# Power factor capacitor bank for motor control centres

**Who needs it**
- Plants pay extra for the magnetising current their motors draw. Cabinet builders want a ready-wired, tray-mounted capacitor bank that fits a spare bay and serves two motor feeders.

**Electrical targets**
- 480 V, three-phase, 60 Hz; two separate groups of 45 to 55 kvar each
- 135% of rated current, continuously
- 50 V or less within 60 s of switching off
- At most 75 W of heat at rated load
- Bare live parts: at least 8 mm through air, 14 mm over insulation

**Failure and repair**
- A failing capacitor disconnects itself before its case bursts.
- One failure scraps at most a fifth of the bank's capacitance.
- Repair on a bench with hand tools.

**Fit and surroundings**
- Bay: 400 mm deep, 310 mm wide, 330 mm high, loose leads excluded
- At most 22 kg, for one fitter to lift into place
- Cabinet bolts: two M8, 251 mm apart, and one M12 midway between them, 277 mm higher
- Loose leads go to box terminals that take 18 mm of stripped copper.
- The cabinet provides fuses, switching, earth and a locked door, so bare terminals are allowed.
- Air up to 45 °C, no fan
- Shipped any way up

**Business**
- 2,000 banks a year
- Works cost: at most $450
- We are a low-voltage equipment maker with machining, welding, sheet metal, press work, finishing and electrical assembly. Regional suppliers offer castings, mouldings in plastic and rubber, technical ceramics, paper goods, springs, fasteners and electrical components.

# The design

## From kvar to amps and microfarads

I aim each group at 50 kvar, the middle of the band. At 480 V that is 50,000 / (1.73 x 480) = 60 A, or 81 A at 135%.

The fifth-of-the-bank rule sets the number of units. One sealed unit per group would lose half the bank in a failure, and two per group a quarter. Three per group lose a sixth, so there are six cells of 16.7 kvar and 20 A each. A delta with 64 µF in each leg gives 3 x 377 x 64 µF x 480² = 16.7 kvar.

## Two rows of three

Each cell holds three wound film elements, 48 mm across and 158 mm long. Eighteen single-element cans would also fit the bay, but they need 36 sealed terminals where six three-phase cells need 18. The cost aim decides for six.

A cell measures 116.6 x 96 mm over its lid seam. Six in one row, turned narrow side on, take about 578 mm, too long for the bay. Two rows of three take 351 x 198 mm and stand on a 356 x 203 mm tray.

## A can with one seam

The can is drawn from 0.6 mm DC01 steel, 113 x 92.4 mm, and the cell is 203 mm high. A folded body with a welded bottom would need about 203 + 385 = 588 mm of weld per cell, or 7 km a year, all oil-tight. A drawn can has only its lid seam. Drawing asks for generous radii: 15 mm at the corners and 4 mm at the foot.

Dielectric oil carries the heat to the can. A paper liner and pressboard sheets part the live pack from the steel. A polypropylene cap at each end spaces the elements with pegs, and its fins stand in the 3.3 mm gaps between bare ends of different phases. One cap shape serves both ends, so one mould is enough.

## Cutting off a cell that makes gas

A failing film element can make gas while its current stays near normal, so a fuse may not notice it. Pressure does. The lid's middle bulges while its seamed edge stays put, and I use that movement.

Each stud is soldered to a copper pin, whose head lies under a stiff glass-polyester bridge. The bridge bears under the lid's ends only. As the lid lifts the studs, the bridge holds the heads back and all three pins tear at a neck of 1.6 mm: 2.0 mm² x 260 MPa = 520 N each. I estimate this at about 5 bar, with the outer studs rising 4 mm and staying 3 mm up once the pressure falls.

Everything else in the path must outlast the neck. The solder lap sees 520 / (π x 3 x 20) = 2.8 MPa, where soft solder bears about 20 for a short time, and the bridge about 55 MPa in bending, where its glass-polyester bears about 100. Four posts on the bridge hold the pack down, so when a cell lies upside down the pack's weight goes to the lid's ends and not to the necks.

## Terminals that seal and do not turn

The studs stand 24 mm apart, which leaves 12 mm between the widest lugs. Steatite bushings 17.5 mm high give the creepage; they neither creep under the rivet nor soften when the pins are soldered.

Riveting the stud's hollow tail draws the bushing's spigot onto the floor of a ceramic collar under the lid. Ceramic meets ceramic, so the 2 mm silicone seal is always squeezed to 1.6 mm. An O-ring seals under the stud's hexagon.

Nut torque, 1.7 N m at most, passes from the hexagon to the bushing's pocket, and from its square spigot to the lid. These keys have about 4° of play each way. A soft foil tab with a slack loop follows that turn, so that the neck is not twisted off.

## Holding the cells and hanging the bank

Three M6 rods rise from the tray between the rows. Each nut presses a clamp on two rims: 1.2 N m gives about 1,000 N, so 500 N per can. The clamps touch rims only and leave the lids free to bulge. Lips 38 mm high stop the cans sideways.

The 18 kg beyond the end plate act 176 mm out, a moment of 31 N m. Over 277 mm this pulls the M12 bolt with about 110 N. The plate bends above the lips at about 66 MPa in 3 mm steel, if its full width shares the load. S235 yields at 235 MPa, so even a third of the width would carry it. Sheet of 5 mm would add 2.8 kg and break the mass limit.

One fitter cannot hold back 110 N at the top and start a bolt there as well. The M12 bolt therefore goes in first, and the end plate has a keyhole for it. The 26 mm eye passes the bolt's head and a 24 mm washer. The bank then drops 20 mm, so that the 13 mm slot catches the bolt and the notches land on the M8 bolts. Held 20 mm high, the plate also clears the M8 heads, and its top reaches 298 + 20 = 318 mm, within the bay's 330.

## Discharge and wiring

A 270 kΩ resistor across each leg has a time constant of 17 s, so 679 V peak falls to 50 V in 45 s. It burns 0.85 W. At 100 kΩ it would burn 2.3 W, and the eighteen would take the bank past 75 W.

Leads of AWG4 reach the first cell of each group. Links of 16 mm² cross to the other row with two cells' current, 54 A at 135%. AWG10 jumpers go on to the middle cell.

## Processes for 12,000 cells and 36,000 terminals

Tray and end plate are laser-cut from one gauge; 2,000 a year do not call for a large press tool. Cans and lids are drawn, which 12,000 of each can carry. Studs and pins are cold headed, because turning them from bar would waste brass and copper. The stud needs ductile brass for its rivet.

Bushings and collars are pressed and fired, so they have no undercuts and a loose bore. Tabs and lead strips are blanked and bent. The bridge is compression moulded with draft. Paper sheets and seals are cut on steel-rule dies.

Wound elements, resistors, sleeving, O-rings, lugs, rods and fasteners are bought. A winding line for 36,000 elements would not suit the cost aim.

## Order of assembly

1. Build the lid with seals, bushings, O-rings, studs, collars and washers, and rivet it.
2. Add insulator and bridge, solder in the pins, then solder the tabs to their heads.
3. Solder the elements in delta with sleeved strips, fit both caps, and solder resistors and tabs through the upper cap's windows.
4. Slide on the liner, lower the pack onto the can's floor pad and seam the lid. Dry under vacuum, fill with oil and solder the plug.
5. Weld tray, end plate and rods, and paint them with the rods masked. Mask a 20 mm circle at each M8 bolt's seat too, on both faces of the end plate: these bolts earth the bank, and paint would insulate it.
6. Clamp the cells, then fit the wiring.

## Check against the brief

- **45 to 55 kvar per group:** met, 50 kvar; elements within ±5% keep it in the band.
- **135% current:** to be tested in a heat run.
- **50 V in 60 s:** met, 45 s.
- **75 W:** met, about 60 W (elements 36, resistors 15, wiring about 9).
- **8 mm air, 14 mm creepage:** met, 12 mm and over 18 mm.
- **Disconnects before bursting:** to be tested. The neck must be set by destroying cells. The open gap is only about 3 mm, and in gas, since the swollen can has dropped its oil. If an arc holds in it, the lid must be reshaped to stay up further.
- **A fifth of the bank:** met, one sixth.
- **Bench repair with hand tools:** met, by terminal nuts and one clamp, which also frees the opposite cell. A swollen cell may need its neighbours loosened too.
- **Bay:** met, 359 x 273 x 298 mm.
- **22 kg:** met, 19.9 kg.
- **Cabinet bolts:** met, 251 and 277 mm, and one fitter can hang the bank. All three bolts are in place first, their heads about 8 mm off the cabinet. The lower two carry the weight, but the bank does not hang on them alone: without the M12 bolt it could tip out. The fitter must therefore see the M12 bolt in the keyhole's slot before letting go, and then tighten all three.
- **Box terminals:** met, 18 mm stripped.
- **45 °C, no fan:** to be tested; I estimate a rise of 15 K.
- **Shipped any way up:** to be tested.
- **$450:** not costed. Single-gauge sheet, headed studs, one cap shape and bought elements serve it, but suppliers' prices and works hours must be added up before release.

Two more points remain, and the first is open. The tab passes an estimated 0.07 N m to a neck that yields at about 0.10, so the keys must hold, and nobody may exceed the terminal torque. Both figures must be measured on samples, and the tab made of thinner foil if the neck yields first. The terminals are bare and rely on the cabinet's door.

design.py (build123d, millimetres) builds the pieces and their assembly, and ends with product, the parts list, where each made piece names the folder of its shop programs. Its other words: bodies: what moves as one, the first standing still; joins: how the copies of a body hold; cables: drawn only; order: each copy with the way it comes from, and how far; part_of: the larger machine; yearly: how many are made in a year; spec: the ratings, loads, sizes and flows of such a product; tools: tool points with their payload; harnesses: wires and cables with their ends, holds and runs, cut to length; fills: oil, gas, sand, potting or vacuum in a vessel, not drawn.

FILE: design.py
"""Tray-mounted power factor capacitor bank: 2 x 50 kvar, 480 V, three-phase, 60 Hz."""
from math import atan2, degrees

from build123d import *


# Tray and end plate
SHEET_T, BEND_R = 3, 3
TRAY_L, TRAY_W, LIP_H = 356, 203, 38
RELIEF_L, RELIEF_H, RELIEF_W = 3, 21, 9
PLATE_X, PLATE_W, PLATE_H, PLATE_R = -176, 273, 298, 1.5
HANG_D, HANG_Z = 13, 283  # a keyhole's slot for the cabinet's M12 top bolt (ISO 273 fine), which is in place before the bank
HANG_EYE, HANG_DROP = 26, 20  # the eye passes the bolt's head and 24 mm washer; the drop starts clear of the M8 heads
NOTCH_W, NOTCH_H, NOTCH_PITCH = 9, 10, 251  # sits on two M8 bolts of the cabinet (ISO 273 medium), which also earth it: a 20 mm circle at each stays unpainted on both faces
LABEL_T, LABEL_R, LABEL_W, LABEL_Y, LABEL_TOP = 0.2, 1, 76, 89, 293
RATING_H, NOTICE_H = 72, 46
STICKER_W, STICKER_H, STICKER_TOP = 45, 13, 245  # below the keyhole

# Hold-downs: 1.2 N m on a nut presses each of its two cans down with 500 N
ROD_D, ROD_TOP = 6, 218
ROD_L = 217.5  # screwed into the tapped floor, which squares it for its tack weld
CLAMP_L, CLAMP_W, CLAMP_T, CLAMP_HOLE = 38, 19, 3, 6.6
CLAMP_WASHER_D, CLAMP_WASHER_T, CLAMP_NUT_AF, CLAMP_NUT_H = 11.8, 1.6, 10, 5.2

# Can and lid
CELL_PITCH, ROW_Y = 117, 51.2
CAN_L, CAN_W, CAN_R, CELL_H = 113, 92.4, 15, 203
CAN_T, FOOT_R = 0.6, 4
SEAM_H, PANEL_DEPTH = 3, 3
PANEL_Z = CELL_H - PANEL_DEPTH
FILL_Y, PLUG_D, PLUG_H, PLUG_R = 15, 8, 1.2, 0.8
FILL_HOLE, PLUG_STEM_D, PLUG_STEM_L = 4.1, 3.9, 2

# Terminals
STUD_PITCH = 24
BUSHING_D, BUSHING_TOP_D, BUSHING_H = 19, 17, 17.5
BUSHING_BORE, POCKET_AF = 5.5, 10.2
SPIGOT_W, SPIGOT_R, LID_HOLE = 10.5, 2.5, 10.7  # square
COLLAR_D, COLLAR_H, SOCKET_W, SOCKET_H = 17, 7.5, 10.9, 5  # laps the spigot under the lid: 7.8 of creepage
SEAL_T, SEAL_FREE_T = 1.6, 2  # the spigot bottoms in the collar, which sets the squeeze to 20%
CORD_D, GLAND_D, GLAND_H = 1.5, 8.6, 1.15  # O-ring 5 x 1.5, a face seal squeezed 23% under the hexagon
STUD_D, THREAD_L, NECK_D, NECK_L = 5, 13, 4.48, 1
HEX_AF, HEX_H, HEX_SUNK = 10, 4, 1.5
RIVET_D, RIVET_H, RIVET_BORE, RIVET_DEPTH = 7.5, 1, 3.1, 22  # tubular; it clamps only ceramic and carries no current
TAIL_LEAD, TAIL_TAPER = 0.8, 0.3  # leads the shank through the O-ring
RIVET_WASHER_D, RIVET_WASHER_T, RIVET_WASHER_HOLE = 10, 1, 5.3
SEAT_Z = SEAL_T + BUSHING_H + HEX_H - HEX_SUNK  # the lugs' seat, above the lid
LUG_HOLE = 5.3  # ring terminals for M5, DIN 46234: palm, thickness, bore, reach from the stud, barrel length
LEAD_LUG, LINK_LUG, JUMPER_LUG = (12, 1.5, 7.5, 25, 12), (11, 1.2, 5.8, 20, 10), (10, 1, 3.6, 15, 6)
WASHER_D, WASHER_T, NUT_AF, NUT_H = 9.2, 1.2, 8, 2.5

# Pressure interrupter: three necks of 2 mm2 tear at 520 N each, about 5 bar in the can
# The lid has yielded by then: the outer studs rise 4 mm, and stay 3 mm up when the pressure falls
INSULATOR_T, INSULATOR_INSET, COLLAR_HOLE = 1, 0.9, 18
PIN_D, PIN_POINT, PIN_HEAD_D, PIN_HEAD_H, PIN_HOLE = 3, 0.3, 7, 1.2, 5
PIN_LAP = 20  # soldered in the stud with its head on the bridge, which takes up all tolerances; 2.8 MPa as the neck tears
BREAK_D, BREAK_L, BREAK_Z = 1.6, 1.5, 2.5
BRIDGE_L, BRIDGE_W, BRIDGE_H, BRIDGE_T, BRIDGE_SIDE = 108, 36, 15, 4, 6
BRIDGE_R, BRIDGE_LEG, BRIDGE_GAP, BRIDGE_DRAFT = 6, 5, 1, 1.5
POST_D, POST_Y, POST_OUTER, POST_INNER = 5.5, 14.5, 40, 15
TAB_T, TAB_W, TAB_FROM, TAB_LOOP, TAB_DROP, TAB_STEP, TAB_TO = 0.3, 16, 5, -6, 8, 29, 38
UNDER_LID = PANEL_Z - CAN_T
INSULATOR_Z = UNDER_LID - INSULATOR_T
BRIDGE_Z = INSULATOR_Z - BRIDGE_H
GRIP = SEAT_Z + CAN_T + COLLAR_H + RIVET_WASHER_T  # from the seat to the rivet head
RIVET_Z = PANEL_Z + SEAT_Z - GRIP
PIN_L = RIVET_Z - RIVET_H - BRIDGE_Z + PIN_LAP

# Three elements in delta, each 64 uF: 267 cm3 of 9 um alloy-metallised polypropylene
LINER_T, LINER_PLAY, LINER_Z, PAD_T = 0.5, 0.3, 2.6, 2
ELEMENT_D, ELEMENT_H, ELEMENT_X, ELEMENT_Y = 48, 158, 30.8, 20.5
CORE_D, CORE_BORE, CORE_END = 9, 6, 3
CAP_T, CAP_INSET, CAP_DRAFT = 2, 1.6, 1
PEG_D, PEG_BORE, PEG_H, FIN_L, FIN_T, FIN_H = 5.8, 3, 9, 22, 2, 13
TAB_WINDOW, RESISTOR_WINDOW, WINDOW_DRAFT, SADDLE_H = (22, 15), (38, 9), 3, 2
STRIP_T, STRIP_W, STRIP_FOOT, STRIP_OFFSETS = 0.5, 8, 20, (17, 17, -5)  # 4.5 at least from the rim of another phase
SLEEVE_W, SLEEVE_T, SLEEVE_L = 9, 0.3, 157
RESISTOR_D, RESISTOR_L, RESISTOR_WIRE, RESISTOR_SPAN, RESISTOR_RISE = 5, 15, 0.8, 35, 4
LINER_H = INSULATOR_Z - LINER_Z - LINER_PLAY  # it stands in the can's foot radius
ELEMENT_Z = CAN_T + PAD_T + CAP_T + CORE_END
PACK_TOP = ELEMENT_Z + ELEMENT_H
POST_H = BRIDGE_Z - PACK_TOP - CORE_END - CAP_T
TAB_H = BRIDGE_Z - PIN_HEAD_H - PACK_TOP

# Wires, bent by hand; a route is its free length and the points that it passes
CELL_AMPS = 20
LEAD_WIRE, LINK_WIRE, JUMPER_WIRE = "AWG4 600 V black", "16 mm2 600 V black", "AWG10 600 V black"  # a link bears 135% of two cells' current
LUG_MM2 = {"Lead lug": 25, "Link lug": 16, "Jumper lug": 6}
LINK_L, LINK_RISE, JUMPER_L, STRANDS_D, STRIPPED_L = 63, 3, 155, 6, 18
JUMPER_LOOP = [(0.08, 22, -1), (0.35, 35, -5), (0.65, 35, -10), (0.92, 22, -7)]  # share of the span, reach, rise
FRONT_LEADS = [[217, (-138, -104, 230), (-114, -113, 239), (-62, -90, 282), (-20, -66, 318), (1, -53, 337)],
               [207, (-119, -94, 236), (-119, -102, 252), (-113, -94, 274), (-97, -72, 305), (-78, -56, 335), (-77, -55, 400)],
               [309, (-94, -89, 235), (-98, -95, 249), (-103, -84, 266), (-110, -52, 285), (-98, -20, 292),
                (-72, 30, 282), (-54, 92, 245), (-52, 120, 252), (-52, 139, 269)]]
BUNDLE_L, BUNDLE = 130, [((65, 120, 254), (-8, 2, 4)), ((-43, 158, 315), (-7, 2, 6))]  # the tied stretch: its ends and their directions
REAR_LEADS = [([64, (90, 104, 237)], [107, (-70, 152, 370), (-74, 146, 410)]),
              ([83, (112, 106, 234), (90, 118, 244)], [106, (-70, 173, 370), (-74, 174, 410)]),
              ([109, (137, 104, 232), (112, 124, 238)], [114, (-70, 194, 370), (-74, 202, 410)])]

STAND = (Align.CENTER, Align.CENTER, Align.MIN)
HANG = (Align.CENTER, Align.CENTER, Align.MAX)
COLUMNS = (-CELL_PITCH, 0, CELL_PITCH)
PHASES = (-STUD_PITCH, 0, STUD_PITCH)


def can_outline(grow, z=0):
    """The can's plan, grown on all sides, at height z."""
    with BuildSketch(Plane.XY.offset(z)) as plan:
        RectangleRounded(CAN_L + 2 * grow, CAN_W + 2 * grow, CAN_R + grow)
    return plan.sketch


def rim(part, grow, z):
    """The edges of a part that lie on that outline."""
    outline = can_outline(grow, z).wire()
    return [edge for edge in part.edges() if outline.distance_to(edge @ 0.5) < 0.01]


def bent_section(thickness, *corners):
    """A strip's section in the YZ plane, bent with an inside radius of one thickness."""
    with BuildSketch(Plane.YZ) as section:
        with BuildLine():
            FilletPolyline(*corners, radius=1.5 * thickness)
        trace(line_width=thickness)
    return section.sketch


def make_tray():
    with BuildPart() as tray:
        y, z = (TRAY_W - SHEET_T) / 2, SHEET_T / 2
        extrude(bent_section(SHEET_T, (-y, LIP_H), (-y, z), (y, z), (y, LIP_H)), TRAY_L, dir=(1, 0, 0))
        with GridLocations(0, TRAY_W, 1, 2):  # the bends stand clear of the end plate
            Box(2 * RELIEF_L, 2 * RELIEF_W, RELIEF_H, align=STAND, mode=Mode.SUBTRACT)
        with Locations([(x - PLATE_X, 0) for x in COLUMNS]):
            Hole(ROD_D / 2)
        fillet(tray.faces().sort_by(Axis.X)[-1].edges().group_by(Axis.Z)[-1], PLATE_R)
    return tray.part


def make_end_plate():
    with BuildPart() as plate:
        with BuildSketch():
            RectangleRounded(PLATE_W, PLATE_H, PLATE_R, align=(Align.CENTER, Align.MIN))
            with Locations((0, HANG_Z - HANG_DROP / 2)):
                SlotCenterToCenter(HANG_DROP, HANG_D, rotation=90, mode=Mode.SUBTRACT)
            with Locations((0, HANG_Z - HANG_DROP)):
                Circle(HANG_EYE / 2, mode=Mode.SUBTRACT)
            with GridLocations(NOTCH_PITCH, 0, 2, 1):
                SlotOverall(2 * NOTCH_H, NOTCH_W, rotation=90, mode=Mode.SUBTRACT)
        extrude(amount=SHEET_T)
    return plate.part


def make_label(width, height):
    with BuildPart() as label:
        with BuildSketch():
            RectangleRounded(width, height, LABEL_R, align=(Align.CENTER, Align.MAX))
        extrude(amount=LABEL_T)
    return label.part


def make_clamp():
    with BuildPart() as clamp:
        Box(CLAMP_L, CLAMP_W, CLAMP_T, align=STAND)
        Hole(CLAMP_HOLE / 2)
    return clamp.part


def make_can(flange=0):
    """With its seam hook; before seaming, with a flat flange of the given width."""
    t, top = CAN_T, CELL_H - CAN_T
    with BuildPart() as can:
        extrude(can_outline(0), top)
        extrude(can_outline(flange or 2 * t, top), -t)
        extrude(can_outline(-t, t), top, mode=Mode.SUBTRACT)
        fillet(rim(can, 0, 0), FOOT_R)
        fillet(rim(can, -t, t), FOOT_R - t)
        if flange:
            fillet(rim(can, 0, top - t), t)
            fillet(rim(can, -t, top), 2 * t)
        else:
            extrude(can_outline(2 * t, top) - can_outline(t, top), 2 * t - SEAM_H)
            fillet(rim(can, -t, top) + rim(can, 2 * t, top), t)
    return can.part


def make_lid(flange=0):
    """Double-seamed round the can's hook; before seaming, with a flat flange of the given width."""
    t = CAN_T
    with BuildPart() as lid:
        extrude(can_outline(flange or 3 * t), -t)
        extrude(can_outline(-t), -PANEL_DEPTH - t)
        extrude(can_outline(-2 * t), -PANEL_DEPTH, mode=Mode.SUBTRACT)
        fillet(rim(lid, -2 * t, -PANEL_DEPTH) + rim(lid, -t, -t), t)
        fillet(rim(lid, -t, -PANEL_DEPTH - t) + rim(lid, -2 * t, 0), 2 * t)
        if not flange:
            extrude(can_outline(3 * t) - can_outline(2 * t), -SEAM_H)
            extrude(can_outline(2 * t, -SEAM_H) - can_outline(t, -SEAM_H), t)
            extrude(can_outline(t, -SEAM_H) - can_outline(0, -SEAM_H), SEAM_H - 2 * t)
            fillet(rim(lid, 2 * t, -t) + rim(lid, 3 * t, -SEAM_H) + rim(lid, 0, -SEAM_H), t)
            fillet(rim(lid, 3 * t, 0), 2 * t)
        with BuildSketch(), GridLocations(STUD_PITCH, 0, 3, 1):
            RectangleRounded(LID_HOLE, LID_HOLE, SPIGOT_R)
        extrude(amount=-PANEL_DEPTH - t, mode=Mode.SUBTRACT)
        with Locations((0, FILL_Y)):
            Hole(FILL_HOLE / 2)
    return lid.part


def make_fill_plug():
    with BuildPart() as plug:
        Cylinder(PLUG_D / 2, PLUG_H, align=STAND)
        fillet(plug.edges().sort_by(Axis.Z)[-1], PLUG_R)
        Cylinder(PLUG_STEM_D / 2, PLUG_STEM_L, align=HANG)
    return plug.part


def make_seal():
    """At its free thickness."""
    with BuildPart() as seal:
        with BuildSketch():
            Circle(BUSHING_D / 2)
            RectangleRounded(SPIGOT_W, SPIGOT_W, SPIGOT_R, mode=Mode.SUBTRACT)
        extrude(amount=SEAL_FREE_T)
    return seal.part


def make_o_ring():
    with BuildPart() as ring:
        Torus((STUD_D + CORD_D) / 2, CORD_D / 2)
    return ring.part


def make_bushing():
    with BuildPart() as bushing:
        Cone(BUSHING_D / 2, BUSHING_TOP_D / 2, BUSHING_H, align=STAND)
        fillet(bushing.edges().sort_by(Axis.Z)[-1], 0.8)
        with BuildSketch(Plane.XY.offset(BUSHING_H)):  # keys the stud's hexagon
            RegularPolygon(POCKET_AF / 2, 6, major_radius=False)
        extrude(amount=-HEX_SUNK, mode=Mode.SUBTRACT)
        with BuildSketch():  # keys the bushing in the lid: with both keys' play the stud turns 4 degrees
            RectangleRounded(SPIGOT_W, SPIGOT_W, SPIGOT_R)
        extrude(amount=-SEAL_T - CAN_T - SOCKET_H)
        with Locations((0, 0, BUSHING_H - HEX_SUNK)):
            CounterBoreHole(BUSHING_BORE / 2, GLAND_D / 2, GLAND_H)
    return bushing.part


def make_collar():
    with BuildPart() as collar:
        Cylinder(COLLAR_D / 2, COLLAR_H, align=HANG)
        chamfer(collar.edges().filter_by(GeomType.CIRCLE), 0.3)
        with BuildSketch():
            RectangleRounded(SOCKET_W, SOCKET_W, SPIGOT_R)
        extrude(amount=-SOCKET_H, mode=Mode.SUBTRACT)
        Hole(BUSHING_BORE / 2)
    return collar.part


def make_rivet_washer():
    with BuildPart() as washer:
        Cylinder(RIVET_WASHER_D / 2, RIVET_WASHER_T, align=STAND)
        Hole(RIVET_WASHER_HOLE / 2)
    return washer.part


def make_stud(tail=0):
    """Riveted; before riveting, with a hollow tail of the given length."""
    with BuildPart() as stud:
        with Locations((0, 0, NECK_L)):
            Cylinder(STUD_D / 2, THREAD_L - NECK_L, align=STAND)
        chamfer(stud.edges().sort_by(Axis.Z)[-1], 0.5)
        Cylinder(NECK_D / 2, NECK_L, align=STAND)
        with BuildSketch():
            RegularPolygon(HEX_AF / 2, 6, major_radius=False)
        extrude(amount=-HEX_H)
        if tail:
            Cylinder(STUD_D / 2, GRIP + tail - TAIL_LEAD, align=HANG)
            with Locations((0, 0, -GRIP - tail)):
                Cone(STUD_D / 2 - TAIL_TAPER, STUD_D / 2, TAIL_LEAD, align=STAND)
        else:
            Cylinder(STUD_D / 2, GRIP, align=HANG)
            with Locations((0, 0, -GRIP)):
                Cylinder(RIVET_D / 2, RIVET_H, align=HANG)
            fillet(stud.edges().sort_by(Axis.Z)[0], 0.5)
        with Locations((0, 0, RIVET_DEPTH - RIVET_H - GRIP)):
            Cylinder(RIVET_BORE / 2, RIVET_DEPTH + tail, align=HANG, mode=Mode.SUBTRACT)
    return stud.part


def make_lid_insulator():
    with BuildPart() as insulator:
        with BuildSketch():
            add(can_outline(-INSULATOR_INSET))
            with GridLocations(2 * STUD_PITCH, 0, 2, 1):
                Circle(COLLAR_HOLE / 2, mode=Mode.SUBTRACT)
            with Locations((0, FILL_Y / 2)):  # the middle hole runs on under the fill hole
                SlotCenterToCenter(FILL_Y, COLLAR_HOLE, rotation=90, mode=Mode.SUBTRACT)
        extrude(amount=INSULATOR_T)
    return insulator.part


def make_break_pin():
    """On its stud's axis; the bridge holds its head down, and its neck tears when the lid bulges."""
    with BuildPart() as pin:
        Cylinder(PIN_D / 2, PIN_L, align=STAND)
        chamfer(pin.edges().sort_by(Axis.Z)[-1], PIN_POINT)
        Cylinder(PIN_HEAD_D / 2, PIN_HEAD_H, align=HANG)
        with BuildSketch(Plane.XY.offset(BREAK_Z)):
            Circle(PIN_D / 2)
            Circle(BREAK_D / 2, mode=Mode.SUBTRACT)
        extrude(amount=BREAK_L, mode=Mode.SUBTRACT)
    return pin.part


def make_bridge():
    """Bears under the lid's ends only, and holds the pins' heads and the pack down."""
    with BuildPart() as bridge:
        with BuildSketch():
            RectangleRounded(BRIDGE_L, BRIDGE_W, BRIDGE_R)
        extrude(amount=BRIDGE_H)
        draft(bridge.faces().sort_by(Axis.Z)[1:-1], Plane.XY, -BRIDGE_DRAFT)
        with BuildSketch(Plane.XY.offset(BRIDGE_H)):
            RectangleRounded(BRIDGE_L - 2 * BRIDGE_T, BRIDGE_W - 2 * BRIDGE_SIDE, BRIDGE_R / 2)
        extrude(amount=BRIDGE_T - BRIDGE_H, taper=BRIDGE_DRAFT, mode=Mode.SUBTRACT)
        fillet(bridge.faces().sort_by(Axis.Z)[1].edges(), 1)
        with Locations((0, 0, BRIDGE_H)):
            Box(BRIDGE_L - 2 * BRIDGE_LEG, 2 * BRIDGE_W, 2 * BRIDGE_GAP, mode=Mode.SUBTRACT)
        with BuildSketch(), Locations(TERMINALS):
            Circle(PIN_HOLE / 2)
        extrude(amount=BRIDGE_T, taper=-BRIDGE_DRAFT, mode=Mode.SUBTRACT)
        with BuildSketch(), Locations(POSTS):  # beside the cores, where the pack's cap gives a little
            Circle(POST_D / 2)
        extrude(amount=-POST_H, taper=BRIDGE_DRAFT)
    return bridge.part


def make_tab():
    """Soft foil with a slack loop: it follows the stud through the keys' play with 0.07 N m, less than the neck yields at."""
    top, foot = -TAB_T / 2, TAB_T / 2 - TAB_H
    with BuildPart() as tab:
        extrude(bent_section(TAB_T, (TAB_FROM, top), (TAB_LOOP, top), (TAB_LOOP, top - TAB_DROP), (TAB_STEP, top - TAB_DROP),
                             (TAB_STEP, foot), (TAB_TO, foot)), TAB_W / 2, both=True)
    return tab.part


def cap_windows():
    """The ways through a cap for tabs, resistors and the soldering iron; they leave a saddle in each fin."""
    with BuildPart() as windows:
        with BuildSketch(Plane.XY.offset(CAP_T)):
            with Locations(TERMINALS), Locations((0, (TAB_STEP + TAB_TO) / 2)):
                RectangleRounded(*TAB_WINDOW, CAP_T)
            with Locations(GAPS):
                SlotOverall(*RESISTOR_WINDOW, rotation=90)
        extrude(amount=-CAP_T - SADDLE_H, taper=WINDOW_DRAFT)
    return windows.part


def make_pack_cap():
    """One at each end of the pack: its pegs space the cores, and its fins part the bare ends of different phases."""
    with BuildPart() as cap:
        extrude(can_outline(-CAP_INSET), CAP_T)
        fillet(cap.edges().group_by(Axis.Z)[-1], CAP_T / 2)  # leads the pack into its liner
        with BuildSketch(), Locations(ELEMENTS):
            Circle(PEG_D / 2)
        extrude(amount=-PEG_H, taper=CAP_DRAFT)
        with BuildSketch(Plane.XY.offset(-PEG_H)), Locations(ELEMENTS):
            Circle(PEG_BORE / 2)
        extrude(amount=PEG_H, taper=CAP_DRAFT, mode=Mode.SUBTRACT)
        with BuildSketch(), Locations(GAPS[:2]):
            RectangleRounded(FIN_L, FIN_T, FIN_T / 4)
        extrude(amount=-FIN_H, taper=CAP_DRAFT)
        fillet(cap.edges(Select.LAST).group_by(Axis.Z)[-1], FIN_T / 4)
        add(cap_windows(), mode=Mode.SUBTRACT)
    return cap.part


def make_sleeve():
    """Lying flat on its lead strip."""
    with BuildPart() as sleeve:
        with BuildSketch():
            SlotOverall(SLEEVE_W + 2 * SLEEVE_T, STRIP_T + 2 * SLEEVE_T)
            SlotOverall(SLEEVE_W, STRIP_T, mode=Mode.SUBTRACT)
        extrude(amount=SLEEVE_L / 2, both=True)
    return sleeve.part


def make_lead_strip():
    """Joins the bottom of one element to the top of the next."""
    foot, top = -STRIP_T / 2, ELEMENT_H + STRIP_T / 2
    with BuildPart() as strip:
        extrude(bent_section(STRIP_T, (-STRIP_FOOT, foot), (0, foot), (0, top), (STRIP_FOOT, top)), STRIP_W / 2, both=True)
    return strip.part


def make_element():
    """Film wound on a hollow core, its last turns plain as a wrap; its two sprayed end faces are its poles."""
    with BuildPart() as element:
        with Locations((0, 0, ELEMENT_H / 2)):
            Cylinder(ELEMENT_D / 2, ELEMENT_H)
            Cylinder(CORE_D / 2, ELEMENT_H + 2 * CORE_END)
        Hole(CORE_BORE / 2)
    return element.part


def make_liner():
    with BuildPart() as liner:
        extrude(can_outline(-CAN_T - LINER_PLAY), LINER_H)
        extrude(can_outline(-CAN_T - LINER_PLAY - LINER_T), LINER_H, mode=Mode.SUBTRACT)
    return liner.part


def make_floor_pad():
    with BuildPart() as pad:
        extrude(can_outline(-FOOT_R), PAD_T)
    return pad.part


def make_resistor():
    end, knee, foot = RESISTOR_SPAN / 2, RESISTOR_L / 2 + 3, RESISTOR_WIRE / 2
    with BuildPart() as resistor:
        with BuildLine(Plane.YZ) as wire:
            FilletPolyline((-end, foot), (-knee, foot), (-knee, RESISTOR_RISE), (knee, RESISTOR_RISE), (knee, foot), (end, foot), radius=1.5)
        with BuildSketch(Plane(wire.line @ 0, z_dir=wire.line % 0)):
            Circle(foot)
        sweep()
        with Locations((0, 0, RESISTOR_RISE)):
            Cylinder(RESISTOR_D / 2, RESISTOR_L, rotation=(90, 0, 0))
    return resistor.part


def make_lug(palm, thickness, bore, reach, length):
    radius = bore / 2 + thickness
    with BuildPart() as lug:
        with BuildSketch():
            Circle(palm / 2)
            Rectangle(2 * radius, reach - length, align=(Align.CENTER, Align.MIN))
            Circle(LUG_HOLE / 2, mode=Mode.SUBTRACT)
        extrude(amount=thickness)
        with BuildSketch(Plane.XZ.offset(-reach)) as barrel:  # crimped flat underneath
            Rectangle(2 * radius, radius, align=(Align.CENTER, Align.MIN))
            fillet(barrel.vertices().group_by(Axis.Y)[0], thickness)
            with Locations((0, radius)):
                Circle(radius)
                Circle(bore / 2 - 0.05, mode=Mode.SUBTRACT)
        extrude(amount=length)
    return lug.part


def make_nut(thread, flats, height):
    with BuildPart() as nut:
        Cylinder(0.58 * flats, height, align=STAND)
        chamfer(nut.edges().filter_by(GeomType.CIRCLE), 0.07 * flats)
        with BuildSketch():
            RegularPolygon(flats / 2, 6, major_radius=False)
        extrude(amount=height, mode=Mode.INTERSECT)
        Hole(thread / 2)
    return nut.part


def make_lock_washer(thread, outside, thickness):
    """Pressed flat."""
    with BuildPart() as washer:
        Cylinder(outside / 2, thickness, align=STAND)
        Hole(thread / 2 + 0.1)
        with Locations((outside / 2, 0, thickness / 2)):
            Box(outside, 0.3, 4 * thickness, rotation=(30, 0, 0), mode=Mode.SUBTRACT)
    return washer.part


def make_tie_rod():
    with BuildPart() as rod:
        Cylinder(ROD_D / 2, ROD_L, align=HANG)
        chamfer(rod.edges().sort_by(Axis.Z)[0], 0.6)
    return rod.part


# Cells in the order of the current, three to a group: column, row, turn
LAYOUT = [(-1, -1, 0), (-1, 1, 180), (0, 1, 180), (1, 1, 0), (1, -1, 0), (0, -1, 0)]
CELLS = [Pos(column * CELL_PITCH, row * ROW_Y, SHEET_T) * Rot(Z=turn) for column, row, turn in LAYOUT]

# Places within a cell; a gap lies between two elements, its x pointing outward
TERMINALS = [Pos(x, 0) * Rot(Z=0 if x else 180) for x in PHASES]
ELEMENTS = [Vector(-ELEMENT_X, ELEMENT_Y), Vector(0, -ELEMENT_Y), Vector(ELEMENT_X, ELEMENT_Y)]
GAPS = [Pos((a + b) / 2) * Rot(Z=degrees(atan2(a.X - b.X, b.Y - a.Y))) for a, b in zip(ELEMENTS, ELEMENTS[1:] + ELEMENTS[:1])]
STRIPS = [gap * Pos(X=x) for gap, x in zip(GAPS, STRIP_OFFSETS)]
POSTS = [(side * x, y) for x, y in ((POST_OUTER, POST_Y), (POST_INNER, -POST_Y)) for side in (-1, 1)]
CAPS = [Pos(Z=-CORE_END) * Rot(Y=180), Pos(Z=ELEMENT_H + CORE_END)]

# Lugs: cell, height on the stud, and whether the wire leaves outward (1) or toward the other row (-1)
ON_LINK = LINK_LUG[1]
LEAD_LUGS = [(0, ON_LINK, 1), (3, ON_LINK, 1)]
LINK_LUGS = [(0, 0, -1), (1, 0, -1), (3, 0, -1), (4, 0, -1)]
JUMPER_LUGS = [(1, ON_LINK, 1), (2, 0, 1), (4, ON_LINK, 1), (5, 0, 1)]
LUGS = {"Lead lug": (LEAD_LUGS, LEAD_LUG), "Link lug": (LINK_LUGS, LINK_LUG), "Jumper lug": (JUMPER_LUGS, JUMPER_LUG)}
WASHERS = [(cell, sum(size[1] for sets, size in LUGS.values() for on, _, _ in sets if on == cell), 1) for cell in range(len(CELLS))]


def in_cells(z, places=(Location(),)):
    return [cell * Pos(Z=z) * place for cell in CELLS for place in places]


def on_studs(sets):
    return [Pos(CELLS[cell].position) * Pos(x, 0, PANEL_Z + SEAT_Z + height) * Rot(Z=0 if way == LAYOUT[cell][1] else 180)
            for cell, height, way in sets for x in PHASES]


if __name__ == "__main__":
    can, lid, plug, liner, insulator = make_can(), make_lid(), make_fill_plug(), make_liner(), make_lid_insulator()
    seal, bushing, stud, pin, bridge = make_seal(), make_bushing(), make_stud(), make_break_pin(), make_bridge()
    o_ring, collar, rivet_washer, cap, sleeve = make_o_ring(), make_collar(), make_rivet_washer(), make_pack_cap(), make_sleeve()
    element, strip, tab, resistor = make_element(), make_lead_strip(), make_tab(), make_resistor()
    lead_lug, link_lug, jumper_lug = make_lug(*LEAD_LUG), make_lug(*LINK_LUG), make_lug(*JUMPER_LUG)
    washer, nut = make_lock_washer(STUD_D, WASHER_D, WASHER_T), make_nut(STUD_D, NUT_AF, NUT_H)
    clamp_washer, clamp_nut = make_lock_washer(ROD_D, CLAMP_WASHER_D, CLAMP_WASHER_T), make_nut(ROD_D, CLAMP_NUT_AF, CLAMP_NUT_H)
    rod, clamp, pad = make_tie_rod(), make_clamp(), make_floor_pad()
    plate_face = Location(Plane.YZ.offset(PLATE_X))
    rims = [Pos(x, 0, SHEET_T + CELL_H) for x in COLUMNS]
    axes = [Pos(centre) for centre in ELEMENTS]
    assembly = Compound(children=[
        Pos(PLATE_X, 0) * make_tray(),  # Tray-1
        plate_face * Pos(Z=-SHEET_T) * make_end_plate(),  # End plate-1
        plate_face * Pos(-LABEL_Y, LABEL_TOP) * make_label(LABEL_W, RATING_H),  # Rating label-1
        plate_face * Pos(LABEL_Y, LABEL_TOP) * make_label(LABEL_W, NOTICE_H),  # Notice label-1
        plate_face * Pos(0, STICKER_TOP) * make_label(STICKER_W, STICKER_H),  # Serial label-1
        *[Pos(x, 0, ROD_TOP) * rod for x in COLUMNS],  # Tie rod
        *[place * clamp for place in rims],  # Clamp
        *[place * Pos(Z=CLAMP_T) * clamp_washer for place in rims],  # Clamp washer
        *[place * Pos(Z=CLAMP_T + CLAMP_WASHER_T) * clamp_nut for place in rims],  # Clamp nut
        *[place * can for place in CELLS],  # Can
        *[place * pad for place in in_cells(CAN_T)],  # Floor pad
        *[place * liner for place in in_cells(LINER_Z)],  # Liner
        *[place * element for place in in_cells(ELEMENT_Z, axes)],  # Capacitor element
        *[place * strip for place in in_cells(ELEMENT_Z, STRIPS)],  # Lead strip
        *[place * sleeve for place in in_cells(ELEMENT_Z + ELEMENT_H / 2, STRIPS)],  # Sleeve
        *[place * cap for place in in_cells(ELEMENT_Z, CAPS)],  # Pack cap
        *[place * resistor for place in in_cells(PACK_TOP, GAPS)],  # Resistor
        *[place * tab for place in in_cells(BRIDGE_Z - PIN_HEAD_H, TERMINALS)],  # Tab
        *[place * bridge for place in in_cells(BRIDGE_Z)],  # Bridge
        *[place * pin for place in in_cells(BRIDGE_Z, TERMINALS)],  # Break pin
        *[place * rivet_washer for place in in_cells(RIVET_Z, TERMINALS)],  # Rivet washer
        *[place * collar for place in in_cells(UNDER_LID, TERMINALS)],  # Collar
        *[place * insulator for place in in_cells(INSULATOR_Z)],  # Lid insulator
        *[place * lid for place in in_cells(CELL_H)],  # Lid
        *[place * Pos(0, FILL_Y) * plug for place in in_cells(PANEL_Z)],  # Fill plug
        *[place * seal for place in in_cells(PANEL_Z, TERMINALS)],  # Seal
        *[place * bushing for place in in_cells(PANEL_Z + SEAL_T, TERMINALS)],  # Bushing
        *[place * o_ring for place in in_cells(PANEL_Z + SEAT_Z - HEX_H - GLAND_H / 2, TERMINALS)],  # O-ring
        *[place * stud for place in in_cells(PANEL_Z + SEAT_Z, TERMINALS)],  # Stud
        *[place * lead_lug for place in on_studs(LEAD_LUGS)],  # Lead lug
        *[place * link_lug for place in on_studs(LINK_LUGS)],  # Link lug
        *[place * jumper_lug for place in on_studs(JUMPER_LUGS)],  # Jumper lug
        *[place * washer for place in on_studs(WASHERS)],  # Terminal washer
        *[place * Pos(Z=WASHER_T) * nut for place in on_studs(WASHERS)],  # Terminal nut
    ])


def copies(name, count):
    return [f"{name}-{n + 1}" for n in range(count)]


def three(name, cell):
    return [f"{name}-{3 * cell + n}" for n in (1, 2, 3)]


def put(names, travel, way=(0, 0, 1)):
    return {"put": names, "from": way, "travel": travel}


def cell_joins(cell):
    n, elements = cell + 1, three("Capacitor element", cell)
    following = elements[1:] + elements[:1]
    sets = [("Stud", three("Rivet washer", cell), "stake"),
            ("Break pin", three("Stud", cell), "solder"),  # pushed into a solder pellet that is melted in the bore
            ("Tab", three("Break pin", cell), "solder"), ("Tab", elements, "solder"),
            ("Lead strip", elements, "solder"), ("Lead strip", following, "solder"),
            ("Resistor", elements, "solder"), ("Resistor", following, "solder")]
    return [[f"Lid-{n}", f"Can-{n}", "crimp"],  # a rolled double seam with a film of sealing compound in it
            [f"Fill plug-{n}", f"Lid-{n}", "solder"],
            *[[a, b, how] for name, others, how in sets for a, b in zip(three(name, cell), others)]]


def cell_steps(cell):
    n, below = cell + 1, (0, 0, -1)
    outward = [Plane(CELLS[cell] * gap).x_dir for gap in GAPS]
    return [
        {"group": f"cover {n}", "steps": [
            {"put": [f"Lid-{n}"]}, put(three("Seal", cell), 10), put(three("Bushing", cell), 15), put(three("O-ring", cell), 10),
            put(three("Collar", cell), 10, below), put(three("Rivet washer", cell), 10, below), put(three("Stud", cell), 40),
            put([f"Lid insulator-{n}"], 15, below), put([f"Bridge-{n}"], 15, below),
            put(three("Break pin", cell), 45, below), put(three("Tab", cell), 15, below)]},
        *[{"group": strip.lower(), "steps": [{"put": [strip]}, {"put": [sleeve], "in_place": "threaded"}]}
          for strip, sleeve in zip(three("Lead strip", cell), three("Sleeve", cell))],
        {"group": f"pack {n}", "steps": [
            {"put": three("Capacitor element", cell)},
            *[put([f"@{strip.lower()}"], 50, way) for strip, way in zip(three("Lead strip", cell), outward)],
            put([f"Pack cap-{2 * n - 1}"], 20, below), put([f"Pack cap-{2 * n}"], 20),
            put(three("Resistor", cell), 10), put([f"@cover {n}"], 30), put([f"Liner-{n}"], CELL_H, below)]},
        {"group": f"cell {n}", "steps": [
            {"put": [f"Can-{n}"]}, *[put([name], CELL_H) for name in (f"Floor pad-{n}", f"@pack {n}")],
            put([f"Fill plug-{n}"], 40)]}]  # the cell is seamed, dried under vacuum and filled before its plug goes in


def lug_end(name, number, phase):
    """A wire's end in the barrel of its lug."""
    sets, (_, thickness, bore, reach, _) = LUGS[name]
    cell, index = sets[number][0], 3 * number + phase
    place = Plane(on_studs(sets)[index])
    return {"on": three("Stud", cell)[2 - phase if LAYOUT[cell][2] else phase], "drawn": f"{name}-{index + 1}", "by": "ring M5",
            "at": place.from_local_coords((0, reach, bore / 2 + thickness)), "out": place.y_dir, "row": (0, 0, 1), "mm2": LUG_MM2[name]}


def wire(name, group, phase, ends, route, size, amps):
    net = f"{group + 1}L{phase + 1}"
    return {"name": f"{name} {net}", "ends": dict(zip("ab", ends)), "runs": [["a", *route, "b"]],
            "wires": [[net, "a.1", "b.1", size, amps]]}


def link(group, phase):
    a, b = (lug_end("Link lug", 2 * group + side, phase) for side in (0, 1))
    return wire("Link", group, phase, (a, b), [LINK_L, (a["at"] + b["at"]) / 2 + (0, 0, LINK_RISE)], LINK_WIRE, 2 * CELL_AMPS)


def jumper(group, phase):
    a, b = (lug_end("Jumper lug", 2 * group + side, phase) for side in (0, 1))
    loop = [a["at"] + (b["at"] - a["at"]) * share + a["out"] * reach + (0, 0, rise) for share, reach, rise in JUMPER_LOOP]
    return wire("Jumper", group, phase, (a, b), [JUMPER_L, *loop], JUMPER_WIRE, CELL_AMPS)


def open_end(route):
    return {"by": "open", "at": route[-1], "out": (Vector(route[-2]) - route[-1]).normalized()}


def strands(end, diameter, length):
    """The stripped copper beyond the end of a wire's insulation."""
    way = -end["out"]
    return {"d": diameter, "finish": "copper", "through": [["frame", way * along + end["at"], way] for along in (0, length)]}


def stripped_ends():
    tips = [strands(open_end(route), STRANDS_D, STRIPPED_L) for route in FRONT_LEADS + [tail for _, tail in REAR_LEADS]]
    return tips + [strands(lug_end(name, number, phase), bore - 0.2, length)
                   for name, (sets, (_, _, bore, _, length)) in LUGS.items() for number in range(len(sets)) for phase in range(3)]


def front_lead(phase):
    route = FRONT_LEADS[phase]
    return wire("Lead", 0, phase, (lug_end("Lead lug", 0, phase), open_end(route)), route[:-1], LEAD_WIRE, 3 * CELL_AMPS)


def rear_leads():
    ends, runs, wires = {}, [{"via": ["t1", BUNDLE_L, "t2"], "cover": "white ties"}], []
    for phase, (root, tail) in enumerate(REAR_LEADS):
        a, b = f"lug{phase + 1}", f"tip{phase + 1}"
        ends |= {a: lug_end("Lead lug", 1, phase), b: open_end(tail)}
        runs += [[a, *root, "t1"], ["t2", *tail[:-1], b]]
        wires.append([f"2L{phase + 1}", f"{a}.1", f"{b}.1", LEAD_WIRE, 3 * CELL_AMPS])
    holds = {f"t{n}": {"at": at, "along": way} for n, (at, way) in enumerate(BUNDLE, 1)}
    return {"name": "Rear leads", "ends": ends, "holds": holds, "runs": runs, "wires": wires}


def made(folder, material, finish, **more):
    return {"folder": folder, "material": material, "finish": finish, **more}


def bought(name, material, finish, grams, **more):
    return {"bought": name, "material": material, "finish": finish, "grams": grams, **more}


product = {
    "name": "Tray-mounted power factor capacitor bank, 2 x 50 kvar, 480 V",
    "yearly": 2000,
    "pieces": {
        "Tray": made("tray", "mild steel S235", "#d6d2c8 paint"),
        "End plate": made("end_plate", "mild steel S235", "#d6d2c8 paint"),
        "Rating label": made("rating_label", "polyester film", "#9aa0a8 plastic"),
        "Notice label": made("notice_label", "polyester film", "#9aa0a8 plastic"),
        "Serial label": made("serial_label", "polyester film", "#dde4ea plastic"),
        "Clamp": made("clamp", "steel DC01", "zinc steel"),
        "Can": made("can", "steel DC01", "#77797e tin", set=True),
        "Lid": made("lid", "steel DC01", "#909194 tin", set=True),
        "Fill plug": made("fill_plug", "copper", "tin"),
        "Seal": made("seal", "silicone", "#a8452f rubber"),
        "Bushing": made("bushing", "ceramic steatite", "#8e9290 glaze"),
        "Stud": made("stud", "brass C260", "tin", set=True,
                     threads=[{"male": True, "d": STUD_D, "pitch": 0.8, "from": [0, 0, NECK_L], "to": [0, 0, THREAD_L]}]),
        "Lid insulator": made("lid_insulator", "pressboard", "#b08d57 card"),
        "Collar": made("collar", "ceramic steatite", "#e6e0d0 ceramic"),
        "Break pin": made("break_pin", "copper ETP", "tin"),
        "Bridge": made("bridge", "BMC", "#8a3324 plastic"),
        "Pack cap": made("pack_cap", "PP", "#e8e8e0 plastic"),
        "Tab": made("tab", "copper ETP", "copper"),
        "Lead strip": made("lead_strip", "copper ETP", "tin"),
        "Liner": made("liner", "insulation winding", "#b08d57 card"),
        "Floor pad": made("floor_pad", "pressboard", "#b08d57 card"),
        "Capacitor element": bought("self-healing film capacitor element 64 uF 480 V AC, 48 x 158, 2 W loss",
                                    "metallised polypropylene, tin-sprayed ends", "#c4c8cc plastic", 300),
        "Resistor": bought("metal oxide resistor 270 kOhm 2 W 750 V, axial leads", "ceramic, tinned copper leads", "#7fa3b8 paint", 1),
        "Sleeve": bought(f"braided glass sleeving 6 mm, 2.5 kV, cut to {SLEEVE_L}", "varnished glass fabric", "#d9b44a fabric", 1.3),
        "Lead lug": bought("bare ring terminal 25 mm2, M5, DIN 46234", "copper, tinned", "tin", 7),
        "Link lug": bought("bare ring terminal 16 mm2, M5, DIN 46234", "copper, tinned", "tin", 3.9),
        "Jumper lug": bought("bare ring terminal 6 mm2, M5, DIN 46234", "copper, tinned", "tin", 1.6),
        "Terminal washer": bought("spring lock washer M5, DIN 127 B, 5.1 x 9.2 x 1.2", "zinc steel", "zinc steel", 0.4),
        "O-ring": {"bought": "ORING 5x1.5", "material": "rubber FKM"},
        "Rivet washer": {"bought": "ISO7089 M5", "material": "brass", "finish": "brass"},
        "Terminal nut": {"bought": "ISO4035 M5"},
        "Tie rod": {"bought": f"ROD M6x{ROD_L}", "material": "mild steel S235", "finish": "steel"},
        "Clamp washer": bought("spring lock washer M6, DIN 127 B, 6.1 x 11.8 x 1.6", "zinc steel", "zinc steel", 0.8),
        "Clamp nut": {"bought": "ISO4032 M6"},
    },
    "joins": [["Tray-1", "End plate-1", "weld"],  # MIG: the tops of the lips, and stitches along the floor
              *[[name, "Tray-1", "weld"] for name in copies("Tie rod", 3)],  # a tack locks each thread, and earths the cans
              *[[f"{name} label-1", "End plate-1", "glue"] for name in ("Rating", "Notice", "Serial")],
              *[join for cell in range(6) for join in cell_joins(cell)]],
    "order": [
        {"put": ["Tray-1"]}, put(["End plate-1"], 20, (-1, 0, 0)), put(copies("Tie rod", 3), 40),  # welded, then powder coated with the rods and the M8 bolts' seats masked
        *[step for cell in range(6) for step in (*cell_steps(cell), put([f"@cell {cell + 1}"], 250))],
        put(copies("Clamp", 3), 35), put(copies("Clamp washer", 3), 35), put(copies("Clamp nut", 3), 35),
        put(["Rating label-1", "Notice label-1", "Serial label-1"], 10, (1, 0, 0)),
        # each lug is crimped to its wire on the bench and goes on with it
        put(copies("Link lug", 12), 15), put(copies("Jumper lug", 12), 15), put(copies("Lead lug", 6), 15),
        put(copies("Terminal washer", 18), 15), put(copies("Terminal nut", 18), 15)],
    "harnesses": [*[kind(group, phase) for kind in (link, jumper) for group in (0, 1) for phase in range(3)],
                  *[front_lead(phase) for phase in range(3)], rear_leads()],
    "bodies": {"frame": []},
    "cables": stripped_ends(),  # no further cables, but the bare ends of the harnesses' own wires
    "fills": [{"in": name, "of": "dielectric oil", "litres": 0.93} for name in copies("Can", 6)],
    "part_of": "motor control centre",
    "spec": {"volts": 480, "amps": 3 * CELL_AMPS, "hz": 60, "ka": 10, "watts_lost": 60, "cooling": "AN", "ip": 0, "grams": 19900,
             "size": [TRAY_L + SHEET_T, PLATE_W, PLATE_H],  # without the loose leads
             "mates": [["Stud-1", "stud M5"], ["Lead lug-1", "lug M5"], ["End plate-1", f"holes {NOTCH_PITCH}"]],  # two open notches
             # a cell's three terminal nuts and its lugs come off too
             "swap": {"pull": [0, 0, 1], "grip": "Can-1", "release": "Clamp nut-1", "live": False, "tools": True}},
}
